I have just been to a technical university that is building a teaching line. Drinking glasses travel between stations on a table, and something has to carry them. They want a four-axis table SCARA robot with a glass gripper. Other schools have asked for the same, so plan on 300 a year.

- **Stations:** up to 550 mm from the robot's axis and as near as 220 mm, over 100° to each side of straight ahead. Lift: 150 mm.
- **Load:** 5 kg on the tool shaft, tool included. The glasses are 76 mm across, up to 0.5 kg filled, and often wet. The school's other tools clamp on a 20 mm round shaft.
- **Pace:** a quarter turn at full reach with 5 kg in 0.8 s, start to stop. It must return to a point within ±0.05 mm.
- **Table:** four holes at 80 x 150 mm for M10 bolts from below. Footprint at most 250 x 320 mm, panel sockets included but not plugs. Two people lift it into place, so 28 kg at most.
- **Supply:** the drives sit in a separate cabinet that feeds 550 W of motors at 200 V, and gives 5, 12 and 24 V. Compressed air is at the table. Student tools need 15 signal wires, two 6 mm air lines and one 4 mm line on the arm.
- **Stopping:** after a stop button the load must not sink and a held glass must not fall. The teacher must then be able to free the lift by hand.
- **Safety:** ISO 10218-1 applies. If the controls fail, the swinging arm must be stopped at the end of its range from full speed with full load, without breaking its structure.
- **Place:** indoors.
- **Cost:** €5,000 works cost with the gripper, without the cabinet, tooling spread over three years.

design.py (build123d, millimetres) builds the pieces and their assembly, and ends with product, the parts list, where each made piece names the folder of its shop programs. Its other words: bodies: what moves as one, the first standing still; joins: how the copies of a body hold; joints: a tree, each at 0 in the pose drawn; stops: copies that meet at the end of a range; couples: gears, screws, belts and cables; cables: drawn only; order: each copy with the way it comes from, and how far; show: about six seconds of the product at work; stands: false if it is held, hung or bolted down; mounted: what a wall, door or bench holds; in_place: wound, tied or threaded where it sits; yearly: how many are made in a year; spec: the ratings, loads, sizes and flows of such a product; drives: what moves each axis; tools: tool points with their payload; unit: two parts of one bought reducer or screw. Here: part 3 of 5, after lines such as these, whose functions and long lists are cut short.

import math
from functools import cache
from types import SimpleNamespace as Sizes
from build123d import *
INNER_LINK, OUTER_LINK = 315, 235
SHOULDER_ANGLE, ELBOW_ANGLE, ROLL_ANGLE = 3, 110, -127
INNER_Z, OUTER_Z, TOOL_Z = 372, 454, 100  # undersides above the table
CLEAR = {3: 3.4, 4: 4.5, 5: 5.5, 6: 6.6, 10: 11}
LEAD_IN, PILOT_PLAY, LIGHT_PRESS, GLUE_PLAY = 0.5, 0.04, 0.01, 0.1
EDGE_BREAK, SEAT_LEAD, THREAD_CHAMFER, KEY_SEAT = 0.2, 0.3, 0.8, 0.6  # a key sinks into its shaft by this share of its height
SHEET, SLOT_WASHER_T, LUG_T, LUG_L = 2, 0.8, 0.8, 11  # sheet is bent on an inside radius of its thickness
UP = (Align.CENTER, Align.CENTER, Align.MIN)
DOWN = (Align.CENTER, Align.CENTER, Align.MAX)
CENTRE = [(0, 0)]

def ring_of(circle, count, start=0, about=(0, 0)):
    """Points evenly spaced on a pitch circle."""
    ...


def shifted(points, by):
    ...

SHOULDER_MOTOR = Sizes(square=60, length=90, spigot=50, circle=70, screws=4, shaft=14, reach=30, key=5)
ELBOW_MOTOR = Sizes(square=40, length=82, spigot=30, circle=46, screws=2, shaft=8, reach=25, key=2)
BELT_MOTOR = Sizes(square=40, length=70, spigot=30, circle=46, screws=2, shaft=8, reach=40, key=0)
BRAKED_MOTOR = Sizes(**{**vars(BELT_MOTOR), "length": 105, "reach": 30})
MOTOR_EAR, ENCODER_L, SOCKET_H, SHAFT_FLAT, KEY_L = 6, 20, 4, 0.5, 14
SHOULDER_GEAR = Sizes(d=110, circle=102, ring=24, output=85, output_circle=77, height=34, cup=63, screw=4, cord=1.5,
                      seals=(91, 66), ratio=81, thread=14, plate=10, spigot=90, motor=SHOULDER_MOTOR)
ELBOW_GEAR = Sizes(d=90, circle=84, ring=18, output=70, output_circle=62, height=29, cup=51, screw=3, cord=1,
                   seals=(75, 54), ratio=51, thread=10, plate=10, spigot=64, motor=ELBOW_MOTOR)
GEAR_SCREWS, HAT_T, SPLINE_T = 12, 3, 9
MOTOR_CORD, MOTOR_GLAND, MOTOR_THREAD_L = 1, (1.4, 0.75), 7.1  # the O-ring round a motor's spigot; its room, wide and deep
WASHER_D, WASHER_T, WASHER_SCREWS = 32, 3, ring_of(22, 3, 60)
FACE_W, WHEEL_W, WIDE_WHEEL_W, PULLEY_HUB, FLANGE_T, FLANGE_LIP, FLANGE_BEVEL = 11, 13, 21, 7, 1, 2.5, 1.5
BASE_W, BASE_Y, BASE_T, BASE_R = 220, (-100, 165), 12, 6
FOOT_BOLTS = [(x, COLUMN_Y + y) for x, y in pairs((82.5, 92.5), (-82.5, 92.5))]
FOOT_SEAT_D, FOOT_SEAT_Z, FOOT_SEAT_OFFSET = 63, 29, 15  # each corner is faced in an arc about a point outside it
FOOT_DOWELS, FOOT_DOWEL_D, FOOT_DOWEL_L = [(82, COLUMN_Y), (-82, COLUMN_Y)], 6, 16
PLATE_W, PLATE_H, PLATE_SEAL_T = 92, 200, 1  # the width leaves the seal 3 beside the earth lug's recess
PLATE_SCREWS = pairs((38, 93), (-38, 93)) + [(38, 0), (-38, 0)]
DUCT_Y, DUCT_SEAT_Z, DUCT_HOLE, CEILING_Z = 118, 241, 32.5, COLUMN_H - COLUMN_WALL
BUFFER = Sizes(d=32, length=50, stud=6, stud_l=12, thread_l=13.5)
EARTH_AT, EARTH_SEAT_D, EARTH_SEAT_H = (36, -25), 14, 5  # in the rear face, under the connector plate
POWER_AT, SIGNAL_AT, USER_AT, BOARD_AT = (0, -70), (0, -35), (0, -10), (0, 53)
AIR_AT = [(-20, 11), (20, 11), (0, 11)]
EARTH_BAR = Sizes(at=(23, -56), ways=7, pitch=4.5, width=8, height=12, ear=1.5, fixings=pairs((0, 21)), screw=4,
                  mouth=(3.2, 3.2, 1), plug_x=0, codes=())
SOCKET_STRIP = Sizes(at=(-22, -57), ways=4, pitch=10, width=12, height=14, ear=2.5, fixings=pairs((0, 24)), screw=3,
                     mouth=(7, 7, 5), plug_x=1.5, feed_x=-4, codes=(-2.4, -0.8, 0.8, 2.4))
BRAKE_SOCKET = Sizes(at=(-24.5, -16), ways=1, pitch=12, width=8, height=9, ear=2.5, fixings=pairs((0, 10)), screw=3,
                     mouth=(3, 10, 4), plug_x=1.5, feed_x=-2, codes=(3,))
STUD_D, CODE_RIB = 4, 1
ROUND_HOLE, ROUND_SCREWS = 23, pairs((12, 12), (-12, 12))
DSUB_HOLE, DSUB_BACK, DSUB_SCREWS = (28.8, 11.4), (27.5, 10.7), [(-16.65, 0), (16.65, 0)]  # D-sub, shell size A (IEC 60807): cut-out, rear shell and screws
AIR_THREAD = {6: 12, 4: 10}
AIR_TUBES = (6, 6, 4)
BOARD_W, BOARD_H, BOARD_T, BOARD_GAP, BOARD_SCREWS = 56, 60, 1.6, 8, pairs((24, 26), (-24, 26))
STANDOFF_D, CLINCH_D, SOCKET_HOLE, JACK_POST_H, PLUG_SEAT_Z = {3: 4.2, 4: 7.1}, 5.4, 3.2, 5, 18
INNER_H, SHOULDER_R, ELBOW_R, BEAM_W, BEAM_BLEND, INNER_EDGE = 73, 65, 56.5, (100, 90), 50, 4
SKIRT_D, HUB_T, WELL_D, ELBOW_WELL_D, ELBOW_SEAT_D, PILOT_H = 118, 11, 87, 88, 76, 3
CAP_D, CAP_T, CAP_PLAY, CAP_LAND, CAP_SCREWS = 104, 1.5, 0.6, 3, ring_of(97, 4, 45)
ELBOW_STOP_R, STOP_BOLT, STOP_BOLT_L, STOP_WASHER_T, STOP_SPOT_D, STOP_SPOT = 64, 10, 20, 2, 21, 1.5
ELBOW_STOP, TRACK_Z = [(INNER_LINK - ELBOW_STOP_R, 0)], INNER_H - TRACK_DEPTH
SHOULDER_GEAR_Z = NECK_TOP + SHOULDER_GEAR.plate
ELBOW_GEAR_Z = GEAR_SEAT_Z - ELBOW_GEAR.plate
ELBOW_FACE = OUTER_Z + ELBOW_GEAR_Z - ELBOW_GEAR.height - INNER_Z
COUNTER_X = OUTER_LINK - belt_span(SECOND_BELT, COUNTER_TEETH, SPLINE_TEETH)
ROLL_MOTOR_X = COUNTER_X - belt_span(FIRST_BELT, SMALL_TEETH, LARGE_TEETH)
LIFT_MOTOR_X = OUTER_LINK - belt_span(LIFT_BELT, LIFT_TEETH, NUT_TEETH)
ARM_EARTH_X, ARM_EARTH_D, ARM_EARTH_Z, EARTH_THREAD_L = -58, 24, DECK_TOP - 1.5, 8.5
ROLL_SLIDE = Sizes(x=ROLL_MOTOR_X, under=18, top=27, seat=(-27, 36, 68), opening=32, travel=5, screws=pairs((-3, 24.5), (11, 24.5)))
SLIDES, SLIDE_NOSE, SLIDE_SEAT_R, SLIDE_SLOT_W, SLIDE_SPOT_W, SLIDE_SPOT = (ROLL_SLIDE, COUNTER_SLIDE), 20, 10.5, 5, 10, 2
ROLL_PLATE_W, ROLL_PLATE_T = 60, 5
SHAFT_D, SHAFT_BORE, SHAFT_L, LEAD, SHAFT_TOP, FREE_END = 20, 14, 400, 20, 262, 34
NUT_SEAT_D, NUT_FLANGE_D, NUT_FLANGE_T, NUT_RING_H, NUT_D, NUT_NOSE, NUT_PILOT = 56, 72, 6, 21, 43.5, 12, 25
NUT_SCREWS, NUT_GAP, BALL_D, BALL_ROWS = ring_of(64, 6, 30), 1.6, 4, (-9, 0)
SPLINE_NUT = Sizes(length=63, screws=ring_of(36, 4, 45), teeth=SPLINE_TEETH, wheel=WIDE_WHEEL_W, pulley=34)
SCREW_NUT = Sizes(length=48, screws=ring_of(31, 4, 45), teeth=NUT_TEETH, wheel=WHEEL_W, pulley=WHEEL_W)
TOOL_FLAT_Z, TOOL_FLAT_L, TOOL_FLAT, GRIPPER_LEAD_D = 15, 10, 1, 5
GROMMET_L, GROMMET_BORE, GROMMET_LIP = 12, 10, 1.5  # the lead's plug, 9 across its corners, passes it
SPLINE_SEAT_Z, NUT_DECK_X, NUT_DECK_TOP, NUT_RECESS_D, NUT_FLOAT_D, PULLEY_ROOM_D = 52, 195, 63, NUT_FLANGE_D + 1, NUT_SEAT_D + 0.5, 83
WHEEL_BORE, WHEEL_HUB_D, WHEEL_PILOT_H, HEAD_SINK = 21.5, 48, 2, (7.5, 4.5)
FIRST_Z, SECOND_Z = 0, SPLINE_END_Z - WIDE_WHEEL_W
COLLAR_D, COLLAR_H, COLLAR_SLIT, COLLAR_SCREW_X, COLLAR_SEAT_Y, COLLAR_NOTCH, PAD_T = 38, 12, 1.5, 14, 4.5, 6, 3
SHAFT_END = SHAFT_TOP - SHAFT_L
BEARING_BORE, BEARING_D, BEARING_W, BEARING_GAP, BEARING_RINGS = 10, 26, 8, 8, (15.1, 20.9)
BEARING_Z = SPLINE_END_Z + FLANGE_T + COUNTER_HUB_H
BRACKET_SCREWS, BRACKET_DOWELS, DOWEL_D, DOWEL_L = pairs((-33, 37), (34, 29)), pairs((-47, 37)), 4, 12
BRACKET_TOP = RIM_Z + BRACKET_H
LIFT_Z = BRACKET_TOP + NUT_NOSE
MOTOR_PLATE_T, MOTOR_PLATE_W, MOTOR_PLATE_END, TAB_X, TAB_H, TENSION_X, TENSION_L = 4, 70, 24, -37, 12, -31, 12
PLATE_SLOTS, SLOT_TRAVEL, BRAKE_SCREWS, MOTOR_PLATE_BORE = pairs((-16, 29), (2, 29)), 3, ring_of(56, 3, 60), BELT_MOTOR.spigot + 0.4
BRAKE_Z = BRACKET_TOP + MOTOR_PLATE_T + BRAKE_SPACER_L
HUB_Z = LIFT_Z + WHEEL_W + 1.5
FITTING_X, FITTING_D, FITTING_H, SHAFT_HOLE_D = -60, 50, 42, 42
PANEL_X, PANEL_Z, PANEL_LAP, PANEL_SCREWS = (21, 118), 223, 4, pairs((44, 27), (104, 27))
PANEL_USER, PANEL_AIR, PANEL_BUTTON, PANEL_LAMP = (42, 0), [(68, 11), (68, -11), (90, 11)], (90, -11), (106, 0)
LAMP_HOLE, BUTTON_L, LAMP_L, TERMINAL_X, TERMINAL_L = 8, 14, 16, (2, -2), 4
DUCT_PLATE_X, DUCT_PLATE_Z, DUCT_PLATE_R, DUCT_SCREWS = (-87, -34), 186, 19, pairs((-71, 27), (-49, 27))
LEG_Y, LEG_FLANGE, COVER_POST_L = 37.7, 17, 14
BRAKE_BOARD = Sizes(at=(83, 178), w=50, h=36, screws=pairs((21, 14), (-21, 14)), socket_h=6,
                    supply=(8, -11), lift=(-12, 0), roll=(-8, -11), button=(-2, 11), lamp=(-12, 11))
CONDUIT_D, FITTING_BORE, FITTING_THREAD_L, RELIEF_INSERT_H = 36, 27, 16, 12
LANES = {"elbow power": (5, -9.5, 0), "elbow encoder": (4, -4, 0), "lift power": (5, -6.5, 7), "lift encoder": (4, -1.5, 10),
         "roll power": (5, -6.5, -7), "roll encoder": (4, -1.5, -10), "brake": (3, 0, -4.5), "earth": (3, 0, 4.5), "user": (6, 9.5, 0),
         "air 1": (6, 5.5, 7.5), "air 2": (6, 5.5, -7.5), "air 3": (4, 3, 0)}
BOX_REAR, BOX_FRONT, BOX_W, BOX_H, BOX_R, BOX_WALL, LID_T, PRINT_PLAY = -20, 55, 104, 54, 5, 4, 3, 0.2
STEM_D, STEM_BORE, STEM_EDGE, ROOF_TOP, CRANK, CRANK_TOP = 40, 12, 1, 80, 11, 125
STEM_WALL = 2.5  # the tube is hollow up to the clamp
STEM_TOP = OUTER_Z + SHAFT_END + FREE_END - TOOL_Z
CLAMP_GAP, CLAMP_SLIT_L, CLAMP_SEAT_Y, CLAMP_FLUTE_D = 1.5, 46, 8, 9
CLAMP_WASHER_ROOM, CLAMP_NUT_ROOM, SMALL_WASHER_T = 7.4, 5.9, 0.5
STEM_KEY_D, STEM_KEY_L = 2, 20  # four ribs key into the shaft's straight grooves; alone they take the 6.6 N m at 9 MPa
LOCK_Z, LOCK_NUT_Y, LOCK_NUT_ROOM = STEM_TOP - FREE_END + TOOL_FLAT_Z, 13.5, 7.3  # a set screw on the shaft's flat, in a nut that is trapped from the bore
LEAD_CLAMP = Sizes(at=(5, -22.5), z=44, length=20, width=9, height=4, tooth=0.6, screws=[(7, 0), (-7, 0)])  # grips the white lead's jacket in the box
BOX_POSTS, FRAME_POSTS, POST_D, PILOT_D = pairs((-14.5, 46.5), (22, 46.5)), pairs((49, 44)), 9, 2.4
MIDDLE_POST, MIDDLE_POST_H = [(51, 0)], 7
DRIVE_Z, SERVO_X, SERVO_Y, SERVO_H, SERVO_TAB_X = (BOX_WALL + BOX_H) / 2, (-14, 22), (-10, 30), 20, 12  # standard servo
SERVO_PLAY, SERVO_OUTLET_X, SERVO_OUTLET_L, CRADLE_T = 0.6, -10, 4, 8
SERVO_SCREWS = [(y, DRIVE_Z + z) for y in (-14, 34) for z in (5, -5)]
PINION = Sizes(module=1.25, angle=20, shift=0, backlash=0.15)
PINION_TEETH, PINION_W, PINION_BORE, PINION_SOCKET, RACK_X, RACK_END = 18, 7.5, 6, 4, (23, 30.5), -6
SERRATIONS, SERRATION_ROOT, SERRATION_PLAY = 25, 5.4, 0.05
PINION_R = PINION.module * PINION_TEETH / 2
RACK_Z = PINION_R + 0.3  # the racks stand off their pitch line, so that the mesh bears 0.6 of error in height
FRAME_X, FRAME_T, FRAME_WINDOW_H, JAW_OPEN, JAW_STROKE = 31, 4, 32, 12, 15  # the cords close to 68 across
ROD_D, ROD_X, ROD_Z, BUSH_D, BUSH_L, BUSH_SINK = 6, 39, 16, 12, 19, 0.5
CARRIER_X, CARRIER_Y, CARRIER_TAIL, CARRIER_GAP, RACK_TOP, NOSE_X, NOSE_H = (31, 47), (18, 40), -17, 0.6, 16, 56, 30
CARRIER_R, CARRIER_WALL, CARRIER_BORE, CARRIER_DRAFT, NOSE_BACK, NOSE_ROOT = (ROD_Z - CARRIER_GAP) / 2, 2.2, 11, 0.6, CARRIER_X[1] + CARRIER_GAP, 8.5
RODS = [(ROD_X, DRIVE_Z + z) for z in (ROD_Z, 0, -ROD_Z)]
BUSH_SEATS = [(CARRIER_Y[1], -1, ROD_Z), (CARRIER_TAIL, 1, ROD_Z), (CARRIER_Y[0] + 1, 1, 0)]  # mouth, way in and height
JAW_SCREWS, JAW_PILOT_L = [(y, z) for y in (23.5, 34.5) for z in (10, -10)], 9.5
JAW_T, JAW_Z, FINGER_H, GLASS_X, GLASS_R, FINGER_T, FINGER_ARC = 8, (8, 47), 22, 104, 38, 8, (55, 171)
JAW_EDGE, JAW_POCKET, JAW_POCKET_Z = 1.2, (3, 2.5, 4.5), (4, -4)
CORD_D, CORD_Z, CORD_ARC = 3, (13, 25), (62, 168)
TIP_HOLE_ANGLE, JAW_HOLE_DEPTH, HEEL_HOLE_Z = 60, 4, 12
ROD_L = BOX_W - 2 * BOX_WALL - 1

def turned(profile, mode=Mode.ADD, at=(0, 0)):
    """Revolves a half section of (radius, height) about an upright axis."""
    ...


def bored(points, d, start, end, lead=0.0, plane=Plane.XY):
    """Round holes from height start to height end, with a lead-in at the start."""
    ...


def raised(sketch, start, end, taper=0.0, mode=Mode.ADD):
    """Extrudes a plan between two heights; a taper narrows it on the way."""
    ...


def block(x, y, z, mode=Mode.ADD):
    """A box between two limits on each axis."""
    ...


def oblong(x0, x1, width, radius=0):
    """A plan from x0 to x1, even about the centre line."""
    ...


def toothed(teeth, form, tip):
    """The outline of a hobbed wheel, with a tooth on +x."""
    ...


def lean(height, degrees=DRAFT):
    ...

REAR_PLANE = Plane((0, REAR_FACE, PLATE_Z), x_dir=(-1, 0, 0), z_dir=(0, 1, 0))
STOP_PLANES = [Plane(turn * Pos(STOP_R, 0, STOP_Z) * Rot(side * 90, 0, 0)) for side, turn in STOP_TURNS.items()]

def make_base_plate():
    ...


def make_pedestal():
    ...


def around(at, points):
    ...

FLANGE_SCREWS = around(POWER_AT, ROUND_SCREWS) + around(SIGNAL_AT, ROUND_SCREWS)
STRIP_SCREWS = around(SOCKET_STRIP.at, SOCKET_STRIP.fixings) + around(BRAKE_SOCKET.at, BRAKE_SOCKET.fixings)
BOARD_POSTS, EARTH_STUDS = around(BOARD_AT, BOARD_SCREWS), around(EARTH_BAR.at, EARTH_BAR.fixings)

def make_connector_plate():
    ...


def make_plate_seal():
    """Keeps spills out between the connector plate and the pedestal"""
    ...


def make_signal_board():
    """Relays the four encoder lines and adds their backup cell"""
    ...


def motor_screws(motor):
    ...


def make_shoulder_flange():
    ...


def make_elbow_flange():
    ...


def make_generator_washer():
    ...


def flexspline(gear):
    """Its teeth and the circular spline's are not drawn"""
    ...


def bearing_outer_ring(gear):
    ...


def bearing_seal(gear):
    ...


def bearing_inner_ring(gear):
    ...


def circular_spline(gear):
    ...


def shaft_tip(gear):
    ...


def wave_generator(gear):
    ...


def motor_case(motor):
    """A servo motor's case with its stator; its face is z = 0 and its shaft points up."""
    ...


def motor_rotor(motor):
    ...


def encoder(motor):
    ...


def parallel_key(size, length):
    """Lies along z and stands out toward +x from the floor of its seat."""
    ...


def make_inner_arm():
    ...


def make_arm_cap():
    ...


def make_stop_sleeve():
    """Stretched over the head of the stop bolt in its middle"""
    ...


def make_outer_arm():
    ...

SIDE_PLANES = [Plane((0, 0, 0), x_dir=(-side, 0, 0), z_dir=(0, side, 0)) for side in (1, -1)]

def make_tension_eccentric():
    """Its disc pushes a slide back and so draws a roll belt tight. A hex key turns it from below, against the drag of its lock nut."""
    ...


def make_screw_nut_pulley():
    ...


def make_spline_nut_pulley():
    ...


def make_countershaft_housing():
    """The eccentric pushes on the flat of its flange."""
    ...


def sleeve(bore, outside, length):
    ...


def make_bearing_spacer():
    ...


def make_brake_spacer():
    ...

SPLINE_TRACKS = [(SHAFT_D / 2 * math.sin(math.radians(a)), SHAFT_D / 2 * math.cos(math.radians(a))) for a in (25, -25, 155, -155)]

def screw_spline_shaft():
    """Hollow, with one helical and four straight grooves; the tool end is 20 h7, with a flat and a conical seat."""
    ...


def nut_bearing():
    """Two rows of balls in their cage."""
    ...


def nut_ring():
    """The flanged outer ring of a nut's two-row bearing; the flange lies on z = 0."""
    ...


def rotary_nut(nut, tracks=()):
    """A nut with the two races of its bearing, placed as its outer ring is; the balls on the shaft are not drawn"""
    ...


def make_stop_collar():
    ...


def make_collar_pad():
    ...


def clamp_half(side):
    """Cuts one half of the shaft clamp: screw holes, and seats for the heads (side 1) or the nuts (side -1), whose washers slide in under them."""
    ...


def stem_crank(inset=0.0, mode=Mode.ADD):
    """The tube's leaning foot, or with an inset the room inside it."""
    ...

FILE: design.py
def make_gripper_stem():
    """Lid, roof, cranked tube and slit clamp in one print; no core could be drawn from its hollow."""
    lid_top, r = BOX_H + LID_T, STEM_D / 2
    with BuildPart() as stem:
        plan = oblong(BOX_REAR, BOX_FRONT, BOX_W, BOX_R)
        raised(plan, BOX_H, lid_top)
        loft([Pos(0, 0, lid_top) * plan, Pos(CRANK, 0, ROOF_TOP - 6) * oblong(-r + 2, r - 2, STEM_D - 4, r - 5)], ruled=True)
        stem_crank()
        with Locations((0, 0, CRANK_TOP)):
            Cylinder(r, STEM_TOP - CRANK_TOP, align=UP)
        fillet(stem.edges().group_by(Axis.Z)[-1], STEM_EDGE)
        stem_crank(STEM_WALL, Mode.SUBTRACT)
        bored([(CRANK + 2, 0)], STEM_D + 4 - 2 * STEM_WALL, BOX_H, lid_top)
        hollow, vault = r - STEM_WALL, STEM_TOP - CLAMP_SLIT_L
        turned([(0, CRANK_TOP), (hollow, CRANK_TOP), (hollow, vault - hollow), (0, vault)], Mode.SUBTRACT)
        bored(CENTRE, STEM_BORE, STEM_TOP, CRANK_TOP)
        bored(CENTRE, SHAFT_D, STEM_TOP, STEM_TOP - FREE_END, 1)
        key, floor = STEM_KEY_D / 2, STEM_TOP - FREE_END
        for at in SPLINE_TRACKS:
            turned([(0, floor), (key, floor), (key, floor + STEM_KEY_L), (key / 2, floor + STEM_KEY_L + STEM_KEY_D), (0, floor + STEM_KEY_L + STEM_KEY_D)], at=at)
        block((-r, r), (-CLAMP_GAP / 2, CLAMP_GAP / 2), (STEM_TOP - CLAMP_SLIT_L, STEM_TOP), Mode.SUBTRACT)
        bored([(r - 1, 0)], CLAMP_FLUTE_D, STEM_TOP, STEM_TOP - CLAMP_SLIT_L)
        for side in (1, -1):
            clamp_half(side)
        bored([(0, LOCK_Z)], CLEAR[4], 0, r, plane=SIDE_PLANES[1])
        with BuildSketch(SIDE_PLANES[1]):
            with Locations((0, LOCK_Z)):
                RegularPolygon(LOCK_NUT_ROOM / 2, 6, major_radius=False, rotation=30)
        extrude(amount=LOCK_NUT_Y, mode=Mode.SUBTRACT)
        bored(BOX_POSTS + FRAME_POSTS + MIDDLE_POST, 3.3, BOX_H, lid_top)
        bored(BOX_POSTS, 6.5, lid_top, ROOF_TOP)
        bored(FRAME_POSTS + MIDDLE_POST, 7.5, lid_top, ROOF_TOP)
    return stem.part


def make_gripper_box():
    half = BOX_W / 2 - BOX_WALL
    with BuildPart() as box:
        with BuildSketch() as plan:
            add(oblong(BOX_REAR, BOX_FRONT, BOX_W))
            fillet(plan.vertices().group_by(Axis.X)[0], BOX_R)
            fillet(plan.vertices().group_by(Axis.X)[-1], 2)
        extrude(amount=BOX_H)
        block((BOX_REAR + BOX_WALL, BOX_FRONT), (-half, half), (BOX_WALL, BOX_H), Mode.SUBTRACT)
        with Locations(*BOX_POSTS):
            Cylinder(POST_D / 2, BOX_H, align=UP)
        # The servo lies on a bed that sets its height, between a wall and a short post that leaves its lead's outlet free
        block((BOX_REAR + BOX_WALL, SERVO_TAB_X), (SERVO_Y[0] - SERVO_PLAY, SERVO_Y[1] + SERVO_PLAY), (BOX_WALL, DRIVE_Z - SERVO_H / 2))
        for rear, y, way in zip((0, BOX_REAR + BOX_WALL), SERVO_Y, (-1, 1)):
            block((rear, SERVO_TAB_X), (y + way * SERVO_PLAY, y + way * CRADLE_T), (BOX_WALL, DRIVE_Z + SERVO_H / 2))
        bored(SERVO_SCREWS, PILOT_D, SERVO_TAB_X, SERVO_TAB_X - 9, plane=Plane.YZ)
        # The white lead lies in a groove on a second post, under its clamp
        clamp = LEAD_CLAMP
        with Locations((*clamp.at, BOX_WALL)):
            Box(clamp.length, clamp.width, clamp.z - BOX_WALL, align=UP)
        with Locations((*clamp.at, clamp.z)):
            Cylinder(GRIPPER_LEAD_D / 2, clamp.width, rotation=(90, 0, 0), mode=Mode.SUBTRACT)
        bored(around(clamp.at, clamp.screws), PILOT_D, clamp.z, clamp.z - 11)
        bored(BOX_POSTS, PILOT_D, BOX_H, BOX_H - 12)
        bored(FRAME_POSTS + MIDDLE_POST, 3.3, 0, BOX_WALL)
    return box.part


def make_guide_frame():
    """Closes the box's front, holds the guide rods, and stops the carriers at both ends."""
    half, cheek = BOX_W / 2 - BOX_WALL - PRINT_PLAY, CARRIER_Y[1]
    with BuildPart() as frame:
        block((FRAME_X, BOX_FRONT), (-half, half), (BOX_WALL, BOX_H))
        block((FRAME_X, BOX_FRONT - FRAME_T), (-cheek, cheek), (BOX_WALL, BOX_H), Mode.SUBTRACT)
        for side in (1, -1):
            block((FRAME_X, BOX_FRONT), (side * (CARRIER_Y[0] - JAW_STROKE), side * cheek),
                  (DRIVE_Z - FRAME_WINDOW_H / 2, DRIVE_Z + FRAME_WINDOW_H / 2), Mode.SUBTRACT)
        bored(RODS, ROD_D + 0.1, -half, half, plane=Plane.XZ)
        for ends in ((BOX_H, BOX_H - MIDDLE_POST_H), (BOX_WALL, BOX_WALL + MIDDLE_POST_H)):
            block((CARRIER_X[1] + CARRIER_GAP, BOX_FRONT), (-POST_D / 2, POST_D / 2), ends)
            bored(MIDDLE_POST, PILOT_D, *ends)
        bored(FRAME_POSTS, PILOT_D, BOX_H, BOX_H - 12)
        bored(FRAME_POSTS, PILOT_D, BOX_WALL, BOX_WALL + 11)
    return frame.part


def carrier_body():
    """The short guide and the nose, drafted both ways from the rods' plane; the rear falls back to clear the pinion's screw"""
    (inner, outer), r, valley = CARRIER_Y, CARRIER_R, ROD_X - 3
    top, draft = NOSE_H / 2, lambda x: lean(x - ROD_X, CARRIER_DRAFT)
    with BuildPart() as body:
        with BuildSketch(Plane.XZ):
            with Locations((ROD_X, 0)):
                Circle(r)
            Polygon((ROD_X, -r), (NOSE_BACK, -NOSE_ROOT), (NOSE_BACK, -top), (NOSE_X, draft(NOSE_X) - draft(NOSE_BACK) - top),
                    (NOSE_X, top - draft(NOSE_X)), (ROD_X, top), (valley, top), (valley, 0), align=None)
        extrude(amount=outer, dir=(0, 1, 0))
        near, far = inner - draft(BOX_FRONT - FRAME_T), outer - LEAD_IN
        with BuildSketch():
            Polygon((ROD_X, near), (NOSE_X, near + draft(NOSE_X)), (NOSE_X, far - draft(NOSE_X)), (ROD_X, far),
                    (CARRIER_X[0], far + draft(CARRIER_X[0])), (CARRIER_X[0], inner + 1), align=None)
        extrude(amount=NOSE_H, both=True, mode=Mode.INTERSECT)
    return body.part


def carrier_pockets():
    """Core the nose out from behind the jaw, between its four screw bosses and down to the guides' walls"""
    middle, boss, wall = JAW_SCREWS[0][0] / 2 + JAW_SCREWS[2][0] / 2, PILOT_D / 2 + 2, CARRIER_WALL
    slot, reach = JAW_SCREWS[2][0] - JAW_SCREWS[0][0] - 2 * boss, JAW_SCREWS[0][1] - boss
    with BuildPart() as pockets:
        for width, low, high, floor in ((CARRIER_Y[1] - CARRIER_Y[0] - 2 * wall - 1, -reach + 1, reach, ROD_X + 4), (slot, 0, NOSE_H / 2 - wall, ROD_X + 4),
                                        (slot, wall - NOSE_H / 2, 0, NOSE_BACK + wall)):
            with BuildSketch(Plane.YZ.offset(NOSE_X)):
                with Locations((middle, (low + high) / 2)):
                    RectangleRounded(width, high - low, 1.2)
            extrude(amount=floor - NOSE_X, taper=CARRIER_DRAFT)
        bored([(ROD_X, 0), (ROD_X, ROD_Z)], BUSH_D + 2 * wall, 0, -CARRIER_Y[1], plane=Plane.XZ)
    return pockets.part


def carrier_bores():
    """The bushes' seats with their lead-ins, and the ways of the rods between and behind them"""
    with BuildPart() as bores:
        for (mouth, way, z), depth in zip(BUSH_SEATS, (CARRIER_Y[1] - CARRIER_TAIL, CARRIER_Y[1] - CARRIER_TAIL, CARRIER_Y[1] - CARRIER_Y[0])):
            seat, lead, length = (BUSH_D + GLUE_PLAY) / 2, SEAT_LEAD, BUSH_L + BUSH_SINK
            with BuildSketch(Plane((ROD_X, mouth, z), x_dir=(1, 0, 0), z_dir=(0, 0, way))):
                Polygon((0, -2), (seat + lead, -2), (seat + lead, 0), (seat, lead), (seat, length), (CARRIER_BORE / 2, length), (CARRIER_BORE / 2, depth), (0, depth), align=None)
            revolve(axis=Axis((ROD_X, 0, z), (0, 1, 0)))
    return bores.part


def make_jaw_carrier():
    """Drawn about the pinion's axis, with its rack and its long guide above; the other one is turned over."""
    m, outer = PINION.module, CARRIER_Y[1]
    pitch, slope, root = math.pi * m, math.tan(math.radians(PINION.angle)), ROD_X - BUSH_D / 2 + 2
    with BuildPart() as carrier:
        with Locations((ROD_X, (CARRIER_TAIL + outer) / 2, ROD_Z)):
            Cylinder(CARRIER_R, outer - CARRIER_TAIL, rotation=(90, 0, 0))
        add(carrier_body())
        with BuildSketch(Plane.YZ.offset(root)):  # the rack
            Polygon((RACK_END, RACK_Z - m), (outer - 1, RACK_Z - m), (outer - 1, RACK_TOP), (RACK_END, RACK_TOP), align=None)
        extrude(amount=RACK_X[0] - root, taper=CARRIER_DRAFT)
        with BuildSketch(Plane.YZ.offset(RACK_X[0])):
            with Locations(*[(k * pitch, RACK_Z) for k in range(-1, 10)]):
                wide, narrow = pitch / 4 + 0.05 + m * slope, pitch / 4 + 0.05 - 1.25 * m * slope
                Polygon((-wide, -m), (wide, -m), (narrow, 1.25 * m), (-narrow, 1.25 * m), align=None)
        extrude(amount=CARRIER_X[0] - RACK_X[0], mode=Mode.SUBTRACT)
        add([carrier_pockets(), carrier_bores()], mode=Mode.SUBTRACT)  # the bushes are bonded in with epoxy, in line on the rods
        with Locations(Plane.YZ.offset(NOSE_X)), Locations(*JAW_SCREWS):
            spread = lean(JAW_PILOT_L / 2, CARRIER_DRAFT)
            Cone(PILOT_D / 2 - spread, PILOT_D / 2 + spread, JAW_PILOT_L, align=DOWN, mode=Mode.SUBTRACT)
    return carrier.part


def on_glass(r, degrees):
    """A point round the glass's centre, for a jaw that stands open."""
    return GLASS_X + r * math.cos(math.radians(degrees)), JAW_OPEN + r * math.sin(math.radians(degrees))

def make_left_jaw():
    (tip, heel), face, back = FINGER_ARC, NOSE_X + JAW_T, GLASS_R + FINGER_T
    screws = [(y, DRIVE_Z + z) for y, z in JAW_SCREWS]
    with BuildPart() as jaw:
        with BuildSketch(Plane.XY.offset(JAW_Z[0])):
            with BuildLine():
                Polyline((face, CARRIER_Y[1]), (NOSE_X, CARRIER_Y[1]), (NOSE_X, CARRIER_Y[0]), (on_glass(GLASS_R, heel)[0], CARRIER_Y[0]))
                ThreePointArc((on_glass(GLASS_R, heel)[0], CARRIER_Y[0]), on_glass(GLASS_R, 110), on_glass(GLASS_R, tip + 4))
                Polyline(on_glass(GLASS_R, tip + 4), on_glass(back - 3, tip - 4), on_glass(back, tip - 2))
                ThreePointArc(on_glass(back, tip - 2), on_glass(back, 90), on_glass(back, 125))
                Line(on_glass(back, 125), (face, CARRIER_Y[1]))
            make_face()
            fillet(vertices().sort_by(Axis.X)[-2:], 1.5)
        extrude(amount=FINGER_H)
        fillet(jaw.edges().group_by(Axis.Z)[-1].filter_by(lambda e: e.center().X > face + 2), JAW_EDGE)
        block((NOSE_X, face), CARRIER_Y, JAW_Z)
        fillet(jaw.edges().filter_by(Axis.X).group_by(Axis.Z)[-1], 3)
        for z in CORD_Z:
            with Locations((GLASS_X, JAW_OPEN, z)):
                add(cord(CORD_D + 0.1, 2), mode=Mode.SUBTRACT)
        tip_plane = Plane(Pos(*on_glass(GLASS_R, TIP_HOLE_ANGLE)) * Rot(0, 0, TIP_HOLE_ANGLE) * Location(Plane.YZ))
        bored([(0, z) for z in CORD_Z], CORD_D + 0.5, -1, JAW_HOLE_DEPTH, plane=tip_plane)
        bored([(NOSE_X + JAW_T / 2, HEEL_HOLE_Z)], PILOT_D, -CARRIER_Y[0], -CARRIER_Y[0] - JAW_HOLE_DEPTH, plane=SIDE_PLANES[1])
        with Locations(*[(NOSE_X + JAW_T / 2, y, DRIVE_Z + z) for y in CARRIER_Y for z in JAW_POCKET_Z]):
            Box(JAW_POCKET[0], 2 * JAW_POCKET[1], JAW_POCKET[2], mode=Mode.SUBTRACT)
        bored(screws, 3.3, NOSE_X, face, plane=Plane.YZ)
        with BuildSketch(Plane.YZ.offset(face)):
            with Locations(screws[1]):
                SlotCenterToCenter(2 * (screws[3][0] - screws[1][0]), 6)
        extrude(amount=GLASS_X - face, mode=Mode.SUBTRACT)
    return jaw.part


def make_right_jaw():
    with BuildPart() as jaw:
        add(make_left_jaw())
        mirror(about=Plane.XZ, mode=Mode.REPLACE)
    return jaw.part


def cord(d=CORD_D, more=0):
    """A length of rubber cord as it lies in a jaw's groove."""
    with BuildPart() as part:
        with BuildSketch(Plane.XZ.rotated((0, 0, CORD_ARC[0] - more))):
            with Locations((GLASS_R + 0.5, 0)):
                Circle(d / 2)
        revolve(axis=Axis.Z, revolution_arc=CORD_ARC[1] - CORD_ARC[0] + 4 * more)
    return part.part


def serration(play=0.0):
    """The 25 teeth of a standard servo's output."""
    tips, roots = ring_of(PINION_BORE + play, SERRATIONS), ring_of(SERRATION_ROOT + play, SERRATIONS, 180 / SERRATIONS)
    return [corner for tooth in zip(tips, roots) for corner in tooth]


def serrated(length, play=0.0, mode=Mode.ADD):
    with BuildSketch(mode=Mode.PRIVATE) as section:
        Polygon(*serration(play), align=None)
    extrude(section.sketch, length, mode=mode)


def make_gripper_pinion():
    """Sits on the servo's serrated output and is held by its screw"""
    with BuildPart() as pinion:
        raised(toothed(PINION_TEETH, PINION, PINION_R + PINION.module), 0, PINION_W)
        serrated(PINION_SOCKET, SERRATION_PLAY, Mode.SUBTRACT)
        bored(CENTRE, CLEAR[3], 0, PINION_W)
    return pinion.part


def make_guide_rod():
    with BuildPart() as rod:
        Cylinder(ROD_D / 2, ROD_L)
    return rod.part


def servo_case():
    with BuildPart() as case:
        block(SERVO_X, SERVO_Y, (DRIVE_Z - SERVO_H / 2, DRIVE_Z + SERVO_H / 2))
        block((SERVO_TAB_X, SERVO_TAB_X + 2.5), (SERVO_Y[0] - 7, SERVO_Y[1] + 7), (DRIVE_Z - 9, DRIVE_Z + 9))
        block((SERVO_OUTLET_X - 2, SERVO_OUTLET_X + 2), (SERVO_Y[0] - SERVO_OUTLET_L, SERVO_Y[0]), (DRIVE_Z - 3, DRIVE_Z + 3))
        bored(SERVO_SCREWS, 3.5, SERVO_TAB_X, SERVO_TAB_X + 2.5, plane=Plane.YZ)
        bored([(0, DRIVE_Z)], PINION_BORE + 0.06, SERVO_X[1], SERVO_X[1] - 3, plane=Plane.YZ)
        bored([(0, DRIVE_Z)], 12.1, SERVO_X[1] - 3, SERVO_X[1] - 7.1, plane=Plane.YZ)
    return case.part


def servo_output():
    """Placed as the pinion is."""
    with BuildPart() as output:
        turned([(0, -8.05), (6, -8.05), (6, -4.05), (PINION_BORE / 2, -4.05), (PINION_BORE / 2, -0.5), (SERRATION_ROOT / 2 - 0.1, -0.5),
                (SERRATION_ROOT / 2 - 0.1, 0), (0, 0)])
        serrated(PINION_SOCKET)
        bored(CENTRE, 3, PINION_SOCKET, PINION_SOCKET - 7)
    return output.part


def lead_clamp():
    """A saddle whose tooth presses into the lead's jacket."""
    clamp = LEAD_CLAMP
    with BuildPart() as part:
        raised(oblong(-clamp.length / 2, clamp.length / 2, clamp.width, 3), 0, clamp.height)
        Cylinder(GRIPPER_LEAD_D / 2, clamp.width, rotation=(90, 0, 0), mode=Mode.SUBTRACT)
        block((-GRIPPER_LEAD_D / 2, GRIPPER_LEAD_D / 2), (-1, 1), (GRIPPER_LEAD_D / 2 - clamp.tooth, clamp.height))
        bored(clamp.screws, SOCKET_HOLE, 0, clamp.height)
    return part.part


def shaft_grommet():
    """A smooth bush in the shaft's top, which turns freely round the white lead."""
    r, bore = (SHAFT_BORE + PILOT_PLAY) / 2, GROMMET_BORE / 2
    with BuildPart() as part:
        turned([(bore, -GROMMET_L), (r - LEAD_IN, -GROMMET_L), (r, LEAD_IN - GROMMET_L), (r, 0), (r + GROMMET_LIP, 0), (r + GROMMET_LIP, GROMMET_LIP), (bore, GROMMET_LIP)])
        fillet(part.edges().group_by(Axis.Z)[-1].sort_by(SortBy.RADIUS)[0], 2.5)
    return part.part


# ================================================================ standard parts
def screw(d, length, head, socket, socket_depth):
    with BuildPart() as part:
        tip = min(0.12 * d, 0.6)
        turned([(0, -length), (d / 2 - tip, -length), (d / 2, tip - length), (d / 2, 0), *head, (0, head[-1][1])])
        with BuildSketch(Plane.XY.offset(head[-1][1])):
            if socket:
                RegularPolygon(socket / 2, 6, major_radius=False)
            else:
                Rectangle(2.8, 0.8)
                Rectangle(0.8, 2.8)
        extrude(amount=-socket_depth, mode=Mode.SUBTRACT)
    return part.part


@cache
def cap_screw(d, length):
    head, key = {3: (5.5, 2.5), 4: (7, 3), 5: (8.5, 4), 8: (13, 6), 10: (16, 8)}[d]
    return screw(d, length, [(head / 2, 0), (head / 2, 0.9 * d), (head / 2 - 0.1 * d, d)], key, 0.55 * d)


@cache
def button_screw(d, length):
    r, h = 0.95 * d, 0.55 * d
    return screw(d, length, [(r, 0), (r, 0.15 * h), (0.9 * r, 0.4 * h), (0.45 * r, h)], {3: 2, 4: 2.5}[d], 0.6 * h)


@cache
def pan_screw(d, length):
    return screw(d, length, [(2.75, 0), (2.75, 1.3), (1.8, 2.4)], 0, 1.3)


@cache
def set_screw(d, length):
    with BuildPart() as part:
        turned([(0, -length), (0.38 * d, -length), (d / 2, 0.12 * d - length), (d / 2, 0), (0, 0)])
        with BuildSketch():
            RegularPolygon(d / 4, 6, major_radius=False)
        extrude(amount=-1.5, mode=Mode.SUBTRACT)
    return part.part


@cache
def nut(d, flats, height):
    with BuildPart() as part:
        with BuildSketch():
            RegularPolygon(flats / 2, 6, major_radius=False)
            Circle(d / 2, mode=Mode.SUBTRACT)
        extrude(amount=height)
    return part.part


def lock_nut():
    """M6, with a nylon insert."""
    with BuildPart() as part:
        add(nut(6, 10, 5.2))
        turned([(3, 5.2), (4.7, 5.2), (4.7, 6.3), (4, 7), (3, 7)])
    return part.part


def clinch_nut():
    with BuildPart() as part:
        turned([(2, -0.9), (CLINCH_D / 2, -0.9), (CLINCH_D / 2, 0), (3.95, 0), (3.95, 2), (2, 2)])
    return part.part


def stop_buffer():
    """Stands on z = 0, with its stud below."""
    r, stud, top, tip = BUFFER.d / 2, BUFFER.stud / 2, BUFFER.length, -BUFFER.stud_l
    with BuildPart() as part:
        turned([(0, tip), (stud - THREAD_CHAMFER, tip), (stud, tip + THREAD_CHAMFER), (stud, 0), (r, 0), (r, top), (0, top)])
        fillet(part.edges().group_by(Axis.Z)[-1], 2)
    return part.part


def earth_stud():
    with BuildPart() as part:
        turned([(0, 0), (STUD_D / 2, 0), (STUD_D / 2, 9.5), (STUD_D / 2 - 0.5, 10), (0, 10)])
    return part.part


def earth_lug():
    """A toothed ring terminal; its barrel points along +x."""
    with BuildPart() as part:
        Cylinder(4, LUG_T, align=UP)
        block((0, 6), (-1.7, 1.7), (0, LUG_T))
        block((5, LUG_L), (-1.7, 1.7), (0, 3.4))
        bored(CENTRE, 4.3, 0, LUG_T)
    return part.part


def way_y(strip, k):
    return (k - (strip.ways - 1) / 2) * strip.pitch


def terminal_strip(strip):
    """A row of ways on a foot with two fixing holes; the contacts are not drawn"""
    with BuildPart() as part:
        Box(strip.width, 2 * (strip.fixings[0][1] + strip.screw), strip.ear, align=UP)
        Box(strip.width, strip.ways * strip.pitch, strip.height, align=UP)
        with Locations(*[(strip.plug_x, way_y(strip, k), strip.height) for k in range(strip.ways)]):
            Box(*strip.mouth, align=DOWN, mode=Mode.SUBTRACT)
        for k, code in enumerate(strip.codes):
            with Locations((strip.plug_x + (strip.mouth[0] - CODE_RIB) / 2, way_y(strip, k) + code, strip.height)):
                Box(CODE_RIB, CODE_RIB, strip.mouth[2], align=DOWN)
        bored(strip.fixings, CLEAR[strip.screw], 0, strip.ear)
    return part.part


def jack_post():
    """Holds a D-sub socket to its panel and takes the plug's screw."""
    with BuildPart() as part:
        with BuildSketch():
            RegularPolygon(2.4, 6, major_radius=False)
        extrude(amount=JACK_POST_H)
        Cylinder(1.5, 6, align=DOWN)
        bored(CENTRE, 3, JACK_POST_H, 0.4)
    return part.part


def o_ring(bore, thick):
    with BuildPart() as part:
        Torus((bore + thick) / 2, thick / 2)
    return part.part


def dowel(d=DOWEL_D, length=DOWEL_L):
    with BuildPart() as part:
        Cylinder(d / 2, length, align=UP)
        chamfer(part.edges().filter_by(GeomType.CIRCLE), 0.4)
    return part.part


def bearing_ring(inner):
    with BuildPart() as ring:
        add(sleeve(BEARING_BORE, BEARING_RINGS[0], BEARING_W) if inner else sleeve(BEARING_RINGS[1], BEARING_D, BEARING_W))
        if not inner:
            with Locations((0, 0, 0.3)):
                add(sleeve(BEARING_RINGS[0] + 0.1, BEARING_RINGS[1], BEARING_W - 0.6))
    return ring.part


def conduit_fitting():
    """M32 x 1.5 swivel fitting for conduit of nominal width 29."""
    r, bore, foot = FITTING_D / 2, FITTING_BORE / 2, -FITTING_THREAD_L
    with BuildPart() as part:
        turned([(bore, foot), (16, foot), (16, 0), (r - 4, 0), (r - 4, 14), (r, 14), (r, 32), (r - 3, 34), (r - 3, FITTING_H - 2), (r - 5, FITTING_H), (bore, FITTING_H)])
        with BuildSketch():
            RegularPolygon(r - 3.5, 6, major_radius=False)
            Circle(16, mode=Mode.SUBTRACT)
        extrude(amount=8)
    return part.part


def strain_relief():
    """A rubber insert for the fitting, which grips each lead in a hole of its own"""
    with BuildPart() as part:
        Cylinder(FITTING_BORE / 2 + 0.2, RELIEF_INSERT_H, align=UP)
        for d, *at in LANES.values():
            bored([at], d, 0, RELIEF_INSERT_H)
    return part.part


def round_socket():
    """A keyed 19-way socket with a square flange."""
    with BuildPart() as part:
        raised(oblong(-16, 16, 32, 3), 0, 2.5)
        turned([(0, -12), (11, -12), (11, 2.5), (12.5, 2.5), (12.5, 18), (10.5, 18), (10.5, 6), (0, 6)])
        block((-1, 1), (9, 11), (6, 17))
        bored(ROUND_SCREWS, CLEAR[3], 0, 2.5)
    return part.part


def dsub_shell(long, wide):
    with BuildSketch() as plan:
        Trapezoid(long, wide, 80)
        fillet(plan.vertices(), 2)
    return plan.sketch


def dsub_socket():
    with BuildPart() as part:
        raised(oblong(-19.6, 19.6, 12.5, 1), 0, 1)
        raised(dsub_shell(25, 8), 1, 7)
        raised(oblong(-DSUB_BACK[0] / 2, DSUB_BACK[0] / 2, DSUB_BACK[1], 2.5), -9, 0)
        bored(DSUB_SCREWS, 3.2, 0, 1)
    return part.part


def dsub_plug():
    """The gripper lead's plug in its hood."""
    with BuildPart() as part:
        raised(dsub_shell(26.4, 9.2), 1.5, 8)
        with BuildSketch(Plane.XZ):
            Polygon((-20, 8), (20, 8), (20, 18), (8, 42), (8, 50), (-8, 50), (-8, 42), (-20, 18), align=None)
        extrude(amount=8, both=True)
        raised(dsub_shell(25.1, 8.1), 1, 7, mode=Mode.SUBTRACT)
        with Locations(*[(x, y, 1 + JACK_POST_H) for x, y in DSUB_SCREWS]):
            Cylinder(2.7, 3, align=UP)
        for x, _ in DSUB_SCREWS:
            block((x - math.copysign(3.2, x), 2 * x), (-3.2, 3.2), (PLUG_SEAT_Z, 50), Mode.SUBTRACT)
        bored(DSUB_SCREWS, SOCKET_HOLE, 0, PLUG_SEAT_Z)
    return part.part


def air_fitting(tube):
    """A push-in bulkhead union."""
    thread = AIR_THREAD[tube] / 2
    with BuildPart() as part:
        turned([(0, -14), (thread, -14), (thread, 14), (thread - 2, 14), (thread - 2, 16), (thread, 16), (thread, 18), (0, 18)])
        with BuildSketch():
            RegularPolygon(thread + 1.5, 6, major_radius=False)
        extrude(amount=5)
        bored(CENTRE, tube + 0.1, -14, 18)
    return part.part


def terminals(z):
    """Two solder tabs under a button or lamp."""
    with Locations(*[(x, 0, z) for x in TERMINAL_X]):
        Box(0.5, 2.8, TERMINAL_L, align=DOWN)


def push_button():
    with BuildPart() as part:
        turned([(0, -BUTTON_L), (LAMP_HOLE / 2, -BUTTON_L), (LAMP_HOLE / 2, 0), (6, 0), (6, 2), (5, 3), (3.5, 3), (3.5, 7), (0, 7)])
        terminals(-BUTTON_L)
    return part.part


def panel_lamp():
    with BuildPart() as part:
        turned([(0, -LAMP_L), (LAMP_HOLE / 2, -LAMP_L), (LAMP_HOLE / 2, 0), (5.5, 0), (5.5, 3), (4, 6), (0, 7)])
        terminals(-LAMP_L)
    return part.part


# ================================================================ places
FLIP = Rot(180, 0, 0)
BASE = Location()
REAR = Location(REAR_PLANE) * Pos(0, 0, SHEET)
INNER = Pos(0, 0, INNER_Z) * Rot(0, 0, SHOULDER_ANGLE - 90)
OUTER = INNER * Pos(INNER_LINK, 0, OUTER_Z - INNER_Z) * Rot(0, 0, ELBOW_ANGLE)
QUILL = OUTER * Pos(OUTER_LINK, 0, 0)
ROLLED = QUILL * Rot(0, 0, ROLL_ANGLE)
TOOL = ROLLED * Pos(0, 0, TOOL_Z - OUTER_Z)
SHOULDER = Pos(0, 0, SHOULDER_GEAR_Z) * Rot(0, 0, -90)
SHOULDER_OUT = INNER * Pos(0, 0, SHOULDER_GEAR_Z - INNER_Z)
SHOULDER_DRIVE = SHOULDER * Pos(0, 0, -SHOULDER_GEAR.plate)
ELBOW = OUTER * Pos(0, 0, ELBOW_GEAR_Z) * FLIP
ELBOW_OUT = INNER * Pos(INNER_LINK, 0, ELBOW_FACE + ELBOW_GEAR.height) * FLIP
ELBOW_DRIVE = ELBOW * Pos(0, 0, -ELBOW_GEAR.plate)
ROLL_PLATE = OUTER * Pos(ROLL_MOTOR_X, 0, ROLL_SLIDE.top)
ROLL_DRIVE = ROLL_PLATE * Pos(0, 0, ROLL_PLATE_T) * Rot(0, 180, 90)
ROLL_PULLEY = OUTER * Pos(ROLL_MOTOR_X, 0, FIRST_Z) * Rot(0, 0, 90)
LIFT_DRIVE = OUTER * Pos(LIFT_MOTOR_X, 0, BRACKET_TOP)
LIFT_PULLEY = OUTER * Pos(LIFT_MOTOR_X, 0, LIFT_Z + (WHEEL_W + FACE_W) / 2) * FLIP
BRAKE = OUTER * Pos(LIFT_MOTOR_X, 0, BRAKE_Z)
HUB = OUTER * Pos(LIFT_MOTOR_X, 0, HUB_Z)
COUNTER = OUTER * Pos(COUNTER_X, 0, 0)
SPLINE_RING = QUILL * Pos(0, 0, SPLINE_SEAT_Z) * FLIP
SPLINE = ROLLED * Pos(0, 0, SPLINE_SEAT_Z) * FLIP
SCREW_RING = QUILL * Pos(0, 0, BRACKET_TOP - NUT_FLANGE_T)
NUT_END = Pos(0, 0, NUT_FLANGE_T + NUT_NOSE)
COLLARS = [ROLLED * Pos(0, 0, SHAFT_END + FREE_END), ROLLED * Pos(0, 0, SHAFT_TOP) * FLIP]
CAPS = [INNER * Pos(0, 0, INNER_H - CAP_T), INNER * Pos(INNER_LINK, 0, CAP_T) * FLIP]
STOPS = [INNER * Pos(*ELBOW_STOP[0], TRACK_Z), OUTER * Pos(ELBOW_STOP_R, 0, STOP_SPOT - STOP_WASHER_T) * FLIP]
EARTHS = [Location(REAR_PLANE) * Pos(*EARTH_AT, -EARTH_SEAT_H) * Rot(0, 0, 180), OUTER * Pos(ARM_EARTH_X, 0, ARM_EARTH_Z) * Rot(0, 0, 90)]
BAR, STRIP, BRAKE_STRIP = [Location(REAR_PLANE) * Pos(*strip.at) * Rot(0, 180, 0) for strip in (EARTH_BAR, SOCKET_STRIP, BRAKE_SOCKET)]
PANEL = OUTER * Pos(0, 0, PANEL_Z)
TOP_SOCKET = PANEL * Pos(*PANEL_USER) * Rot(0, 0, 90)
BOARD = REAR * Pos(*BOARD_AT, -BOARD_GAP) * Rot(0, 180, 0)
FITTINGS = [Pos(0, DUCT_Y, DUCT_SEAT_Z), OUTER * Pos(FITTING_X, 0, DUCT_PLATE_Z)]
ARCH = Vector(FITTINGS[1].position.X, FITTINGS[1].position.Y - DUCT_Y)
LANE_TURN = 2 * math.degrees(math.atan2(ARCH.Y, ARCH.X)) - 90 - SHOULDER_ANGLE - ELBOW_ANGLE  # the arch turns the bundle over
RELIEFS = [at * Pos(0, 0, -FITTING_THREAD_L) for at in (FITTINGS[0] * Rot(0, 0, LANE_TURN), FITTINGS[1])]
AIR = {tube: [*(REAR * Pos(*at) * Rot(0, 0, 90) for at, t in zip(AIR_AT, AIR_TUBES) if t == tube),
              *(PANEL * Pos(*at) for at, t in zip(PANEL_AIR, AIR_TUBES) if t == tube)] for tube in AIR_THREAD}
FORWARD, LID = TOOL * Location(Plane.YZ), TOOL * Pos(0, 0, BOX_H + LID_T)
GRIP = TOOL * Pos(RACK_X[0], 0, DRIVE_Z) * Location(Plane.YZ) * Rot(0, 0, 90)
CARRIERS = [TOOL * Pos(0, 0, DRIVE_Z), TOOL * Pos(0, 0, DRIVE_Z) * FLIP]
OUTWARD, LEFT, RIGHT = Location(Plane.YZ), *(Location(plane) for plane in SIDE_PLANES)
ARM_BOARD = OUTER * Pos(BRAKE_BOARD.at[0], BOARD_GAP - LEG_Y, BRAKE_BOARD.at[1]) * LEFT
SADDLE = TOOL * Pos(*LEAD_CLAMP.at, LEAD_CLAMP.z)


def spread(frame, points, z=0, down=False):
    """Places on a face of a frame; down: the part is turned over."""
    return [frame * Pos(x, y, z) * (FLIP if down else BASE) for x, y in points]


def gear_screws(frame, gear):
    return spread(frame, ring_of(gear.circle, GEAR_SCREWS), gear.ring)


def output_screws(frame, gear):
    return spread(frame, ring_of(gear.output_circle, GEAR_SCREWS), gear.height + HUB_T)


def key_place(frame, motor):
    return frame * Pos(motor.shaft / 2 - KEY_SEAT * motor.key, 0, motor.reach - KEY_L / 2 - 1.5)


def set_screw_place(frame, z, tip, length, side):
    return frame * side * Pos(0, z, tip + length)


WASHERS = [frame * Pos(0, 0, shaft_tip(gear)) for frame, gear in ((SHOULDER, SHOULDER_GEAR), (ELBOW, ELBOW_GEAR))]
MOTORS = [(SHOULDER_DRIVE, SHOULDER_MOTOR), (ELBOW_DRIVE, ELBOW_MOTOR), (LIFT_DRIVE, BELT_MOTOR), (ROLL_DRIVE, BRAKED_MOTOR)]
SET_SCREWS = [(BELT_MOTOR.shaft / 2 - SHAFT_FLAT, OUTWARD), (BELT_MOTOR.shaft / 2, LEFT)]  # one on the flat, one square to it
DSUBS = [REAR * Pos(*USER_AT), TOP_SOCKET]
ROUND_PLACES, JACK_PLACES = spread(REAR, FLANGE_SCREWS), [at for frame in DSUBS for at in spread(frame, DSUB_SCREWS)]
PANEL_PLACES = spread(OUTER, DUCT_SCREWS, DUCT_PLATE_Z) + spread(PANEL, PANEL_SCREWS)
SLOT_PLACES = spread(LIFT_DRIVE, PLATE_SLOTS, MOTOR_PLATE_T) + [at for s in SLIDES for at in spread(OUTER, shifted(s.screws, s.x), s.under + SLIDE_SPOT, True)]

if __name__ == "__main__":
    washer, arm_cap, buffer, small_washer = make_generator_washer(), make_arm_cap(), stop_buffer(), sleeve(3.2, 7, SMALL_WASHER_T)
    eccentric, brake_spacer = make_tension_eccentric(), make_brake_spacer()
    collar, collar_pad, carrier, rod = make_stop_collar(), make_collar_pad(), make_jaw_carrier(), make_guide_rod()
    inner_race, outer_race, pin, fitting, dsub = bearing_ring(True), bearing_ring(False), dowel(), conduit_fitting(), dsub_socket()
    bush, jaw_cord, air_6, air_4 = sleeve(ROD_D + 0.04, BUSH_D, BUSH_L), cord(), air_fitting(6), air_fitting(4)
    foot_washer, board_post, cover_post = sleeve(10.5, 20, 2), sleeve(3, STANDOFF_D[3], BOARD_GAP), sleeve(4, STANDOFF_D[4], COVER_POST_L)
    lug, post, clinch, slot_washer = earth_lug(), jack_post(), clinch_nut(), sleeve(4.3, 9, SLOT_WASHER_T)
    assembly = Compound(children=[
        BASE * make_base_plate(),  # Base plate-1
        *[at * dowel(FOOT_DOWEL_D, FOOT_DOWEL_L) for at in spread(BASE, FOOT_DOWELS, BASE_T - FOOT_DOWEL_L / 2)],  # Foot dowel
        BASE * make_pedestal(),  # Pedestal-1
        *[at * foot_washer for at in spread(BASE, FOOT_BOLTS, FOOT_SEAT_Z)],  # Foot washer
        *[at * cap_screw(10, 30) for at in spread(BASE, FOOT_BOLTS, FOOT_SEAT_Z + 2)],  # Foot bolt
        Location(REAR_PLANE) * make_connector_plate(),  # Connector plate-1
        Location(REAR_PLANE) * Pos(0, 0, -PLATE_SEAL_T) * make_plate_seal(),  # Plate seal-1
        *[at * button_screw(4, 10) for at in spread(REAR, PLATE_SCREWS)],  # Plate screw
        REAR * Pos(*POWER_AT) * round_socket(),  # Power socket-1
        REAR * Pos(*SIGNAL_AT) * round_socket(),  # Signal socket-1
        *[at * dsub for at in DSUBS],  # User socket
        *[at * Pos(0, 0, 2.5) * pan_screw(3, 8) for at in ROUND_PLACES],  # Socket screw
        *[at * pan_screw(3, 8) for at in spread(REAR, STRIP_SCREWS)],  # Socket screw
        *[at * Pos(0, 0, 1) * post for at in JACK_PLACES],  # Jack post
        *[at * Pos(0, 0, -SHEET) * FLIP * Rot(0, 0, 30) * nut(3, 5.5, 2.4) for at in ROUND_PLACES + JACK_PLACES],  # Socket nut
        *[at * nut(3, 5.5, 2.4) for at in spread(STRIP, SOCKET_STRIP.fixings, SOCKET_STRIP.ear)],  # Socket nut
        *[at * nut(3, 5.5, 2.4) for at in spread(BRAKE_STRIP, BRAKE_SOCKET.fixings, BRAKE_SOCKET.ear)],  # Socket nut
        STRIP * terminal_strip(SOCKET_STRIP),  # Socket strip-1
        BRAKE_STRIP * terminal_strip(BRAKE_SOCKET),  # Brake socket-1
        BAR * terminal_strip(EARTH_BAR),  # Earth bar-1
        *[at * earth_stud() for at in spread(REAR, EARTH_STUDS, down=True)],  # Earth stud
        *[at * lug for at in EARTHS],  # Earth lug
        *[at * Pos(0, 0, LUG_T) * button_screw(4, 8) for at in EARTHS],  # Earth screw
        *[at * nut(4, 7, 3.2) for at in spread(BAR, EARTH_BAR.fixings, EARTH_BAR.ear)],  # Earth nut
        *[at * air_6 for at in AIR[6]],  # Large air fitting
        *[at * air_4 for at in AIR[4]],  # Small air fitting
        *[at * Pos(0, 0, -SHEET) * FLIP * nut(12, 18, 6) for at in AIR[6]],  # Large fitting nut
        *[at * Pos(0, 0, -SHEET) * FLIP * nut(10, 16, 5) for at in AIR[4]],  # Small fitting nut
        *[at * board_post for at in spread(REAR, BOARD_POSTS, down=True)],  # Board standoff
        BOARD * make_signal_board(),  # Signal board-1
        *[at * pan_screw(3, 8) for at in spread(BOARD, BOARD_SCREWS, BOARD_T)],  # Board screw
        *[at * fitting for at in FITTINGS],  # Conduit fitting
        *[at * Pos(0, 0, -t) * FLIP * nut(32, 36, 6) for at, t in zip(FITTINGS, (DUCT_SEAT_Z - CEILING_Z, SHEET))],  # Conduit nut
        *[at * strain_relief() for at in RELIEFS],  # Strain relief
        SHOULDER * make_shoulder_flange(),  # Shoulder flange-1
        SHOULDER_DRIVE * motor_case(SHOULDER_MOTOR),  # Shoulder motor-1
        SHOULDER_DRIVE * motor_rotor(SHOULDER_MOTOR),  # Shoulder rotor-1
        SHOULDER_DRIVE * encoder(SHOULDER_MOTOR),  # Shoulder encoder-1
        key_place(SHOULDER_DRIVE, SHOULDER_MOTOR) * parallel_key(SHOULDER_MOTOR.key, KEY_L),  # Shoulder key-1
        SHOULDER * flexspline(SHOULDER_GEAR),  # Shoulder flexspline-1
        SHOULDER * bearing_outer_ring(SHOULDER_GEAR),  # Shoulder bearing outer ring-1
        SHOULDER * bearing_seal(SHOULDER_GEAR),  # Shoulder bearing seal-1
        SHOULDER_OUT * bearing_inner_ring(SHOULDER_GEAR),  # Shoulder bearing inner ring-1
        SHOULDER_OUT * circular_spline(SHOULDER_GEAR),  # Shoulder circular spline-1
        SHOULDER * wave_generator(SHOULDER_GEAR),  # Shoulder wave generator-1
        SHOULDER * Pos(0, 0, 0.375 * SHOULDER_GEAR.cord) * o_ring(SHOULDER_GEAR.seals[0], SHOULDER_GEAR.cord),  # Shoulder hat O-ring-1
        SHOULDER * Pos(0, 0, SHOULDER_GEAR.height - 0.375 * SHOULDER_GEAR.cord) * o_ring(SHOULDER_GEAR.seals[1], SHOULDER_GEAR.cord),  # Shoulder output O-ring-1
        *[at * cap_screw(4, 45) for at in gear_screws(SHOULDER, SHOULDER_GEAR)],  # Shoulder gear screw
        *[at * cap_screw(4, 30) for at in output_screws(SHOULDER_OUT, SHOULDER_GEAR)],  # Shoulder output screw
        *[at * washer for at in WASHERS],  # Generator washer
        *[at * Pos(0, 0, WASHER_T) * cap_screw(4, 12) for at in WASHERS],  # Generator centre screw
        *[at * cap_screw(3, 10) for frame in WASHERS for at in spread(frame, WASHER_SCREWS, WASHER_T)],  # Generator screw
        SHOULDER_DRIVE * Pos(0, 0, MOTOR_GLAND[1] / 2) * o_ring(SHOULDER_MOTOR.spigot, MOTOR_CORD),  # Shoulder motor O-ring-1
        ELBOW_DRIVE * Pos(0, 0, MOTOR_GLAND[1] / 2) * o_ring(ELBOW_MOTOR.spigot, MOTOR_CORD),  # Elbow motor O-ring-1
        *[at * cap_screw(4, 12) for frame, motor in MOTORS[:2] for at in spread(frame, motor_screws(motor), -MOTOR_EAR, True)],  # Joint motor screw
        INNER * make_inner_arm(),  # Inner arm-1
        *[at * arm_cap for at in CAPS],  # Arm cap
        *[at * button_screw(3, 8) for frame in CAPS for at in spread(frame, CAP_SCREWS, CAP_T)],  # Cap screw
        *[Location(plane) * buffer for plane in STOP_PLANES],  # Stop buffer
        *[at * cap_screw(STOP_BOLT, STOP_BOLT_L) for at in STOPS],  # Stop bolt
        OUTER * Pos(ELBOW_STOP_R, 0, STOP_SPOT) * FLIP * foot_washer,  # Stop washer-1

        INNER * Pos(INNER_LINK, 0, TRACK_Z) * Rot(0, 0, 180) * make_stop_sleeve(),  # Stop sleeve-1
        ELBOW * make_elbow_flange(),  # Elbow flange-1
        ELBOW_DRIVE * motor_case(ELBOW_MOTOR),  # Elbow motor-1
        ELBOW_DRIVE * motor_rotor(ELBOW_MOTOR),  # Elbow rotor-1
        ELBOW_DRIVE * encoder(ELBOW_MOTOR),  # Elbow encoder-1
        key_place(ELBOW_DRIVE, ELBOW_MOTOR) * parallel_key(ELBOW_MOTOR.key, KEY_L),  # Elbow key-1
        ELBOW * flexspline(ELBOW_GEAR),  # Elbow flexspline-1
        ELBOW * bearing_outer_ring(ELBOW_GEAR),  # Elbow bearing outer ring-1
        ELBOW * bearing_seal(ELBOW_GEAR),  # Elbow bearing seal-1
        ELBOW_OUT * bearing_inner_ring(ELBOW_GEAR),  # Elbow bearing inner ring-1
        ELBOW_OUT * circular_spline(ELBOW_GEAR),  # Elbow circular spline-1
        ELBOW * wave_generator(ELBOW_GEAR),  # Elbow wave generator-1
        ELBOW * Pos(0, 0, 0.375 * ELBOW_GEAR.cord) * o_ring(ELBOW_GEAR.seals[0], ELBOW_GEAR.cord),  # Elbow hat O-ring-1
        ELBOW * Pos(0, 0, ELBOW_GEAR.height - 0.375 * ELBOW_GEAR.cord) * o_ring(ELBOW_GEAR.seals[1], ELBOW_GEAR.cord),  # Elbow output O-ring-1
        *[at * cap_screw(3, 35) for at in gear_screws(ELBOW, ELBOW_GEAR)],  # Elbow gear screw
        *[at * cap_screw(3, 30) for at in output_screws(ELBOW_OUT, ELBOW_GEAR)],  # Elbow output screw
        OUTER * make_outer_arm(),  # Outer arm-1
        SPLINE_RING * nut_ring(),  # Spline nut ring-1
        SPLINE * rotary_nut(SPLINE_NUT, SPLINE_TRACKS),  # Spline nut-1
        SPLINE * nut_bearing(),  # Spline nut bearing-1
        SPLINE * NUT_END * make_spline_nut_pulley(),  # Spline nut pulley-1
        SCREW_RING * nut_ring(),  # Screw nut ring-1
        SCREW_RING * rotary_nut(SCREW_NUT),  # Screw nut-1
        SCREW_RING * nut_bearing(),  # Screw nut bearing-1
        SCREW_RING * NUT_END * make_screw_nut_pulley(),  # Screw nut pulley-1
        *[at * cap_screw(4, 14) for ring in (SPLINE_RING, SCREW_RING) for at in spread(ring, NUT_SCREWS, NUT_FLANGE_T)],  # Nut ring screw
        *[at * cap_screw(4, 35) for at in spread(SPLINE * NUT_END, SPLINE_NUT.screws, SPLINE_NUT.pulley - HEAD_SINK[1])],  # Spline pulley screw
        *[at * cap_screw(4, 16) for at in spread(SCREW_RING * NUT_END, SCREW_NUT.screws, SCREW_NUT.pulley - HEAD_SINK[1])],  # Screw pulley screw
        ROLLED * Pos(0, 0, SHAFT_END) * screw_spline_shaft(),  # Shaft-1
        ROLLED * Pos(0, 0, SHAFT_TOP) * shaft_grommet(),  # Shaft grommet-1
        *[at * collar for at in COLLARS],  # Stop collar
        *[at * Pos(0, 0, COLLAR_H) * collar_pad for at in COLLARS],  # Collar pad
        *[at * RIGHT * Pos(COLLAR_SCREW_X, COLLAR_H / 2, COLLAR_SEAT_Y) * cap_screw(4, 14) for at in COLLARS],  # Collar screw
        COUNTER * Pos(0, 0, BEARING_Z) * make_countershaft_housing(),  # Countershaft housing-1
        *[at * slot_washer for at in SLOT_PLACES],  # Slot washer
        *[at * Pos(0, 0, SLOT_WASHER_T) * cap_screw(4, 16) for at in SLOT_PLACES[8:]],  # Housing screw
        *[COUNTER * Pos(0, 0, BEARING_Z + z) * outer_race for z in (0, BEARING_W + BEARING_GAP)],  # Bearing outer ring
        *[COUNTER * Pos(0, 0, BEARING_Z + z) * inner_race for z in (0, BEARING_W + BEARING_GAP)],  # Bearing inner ring
        COUNTER * Pos(0, 0, BEARING_Z + BEARING_W) * make_bearing_spacer(),  # Bearing spacer-1
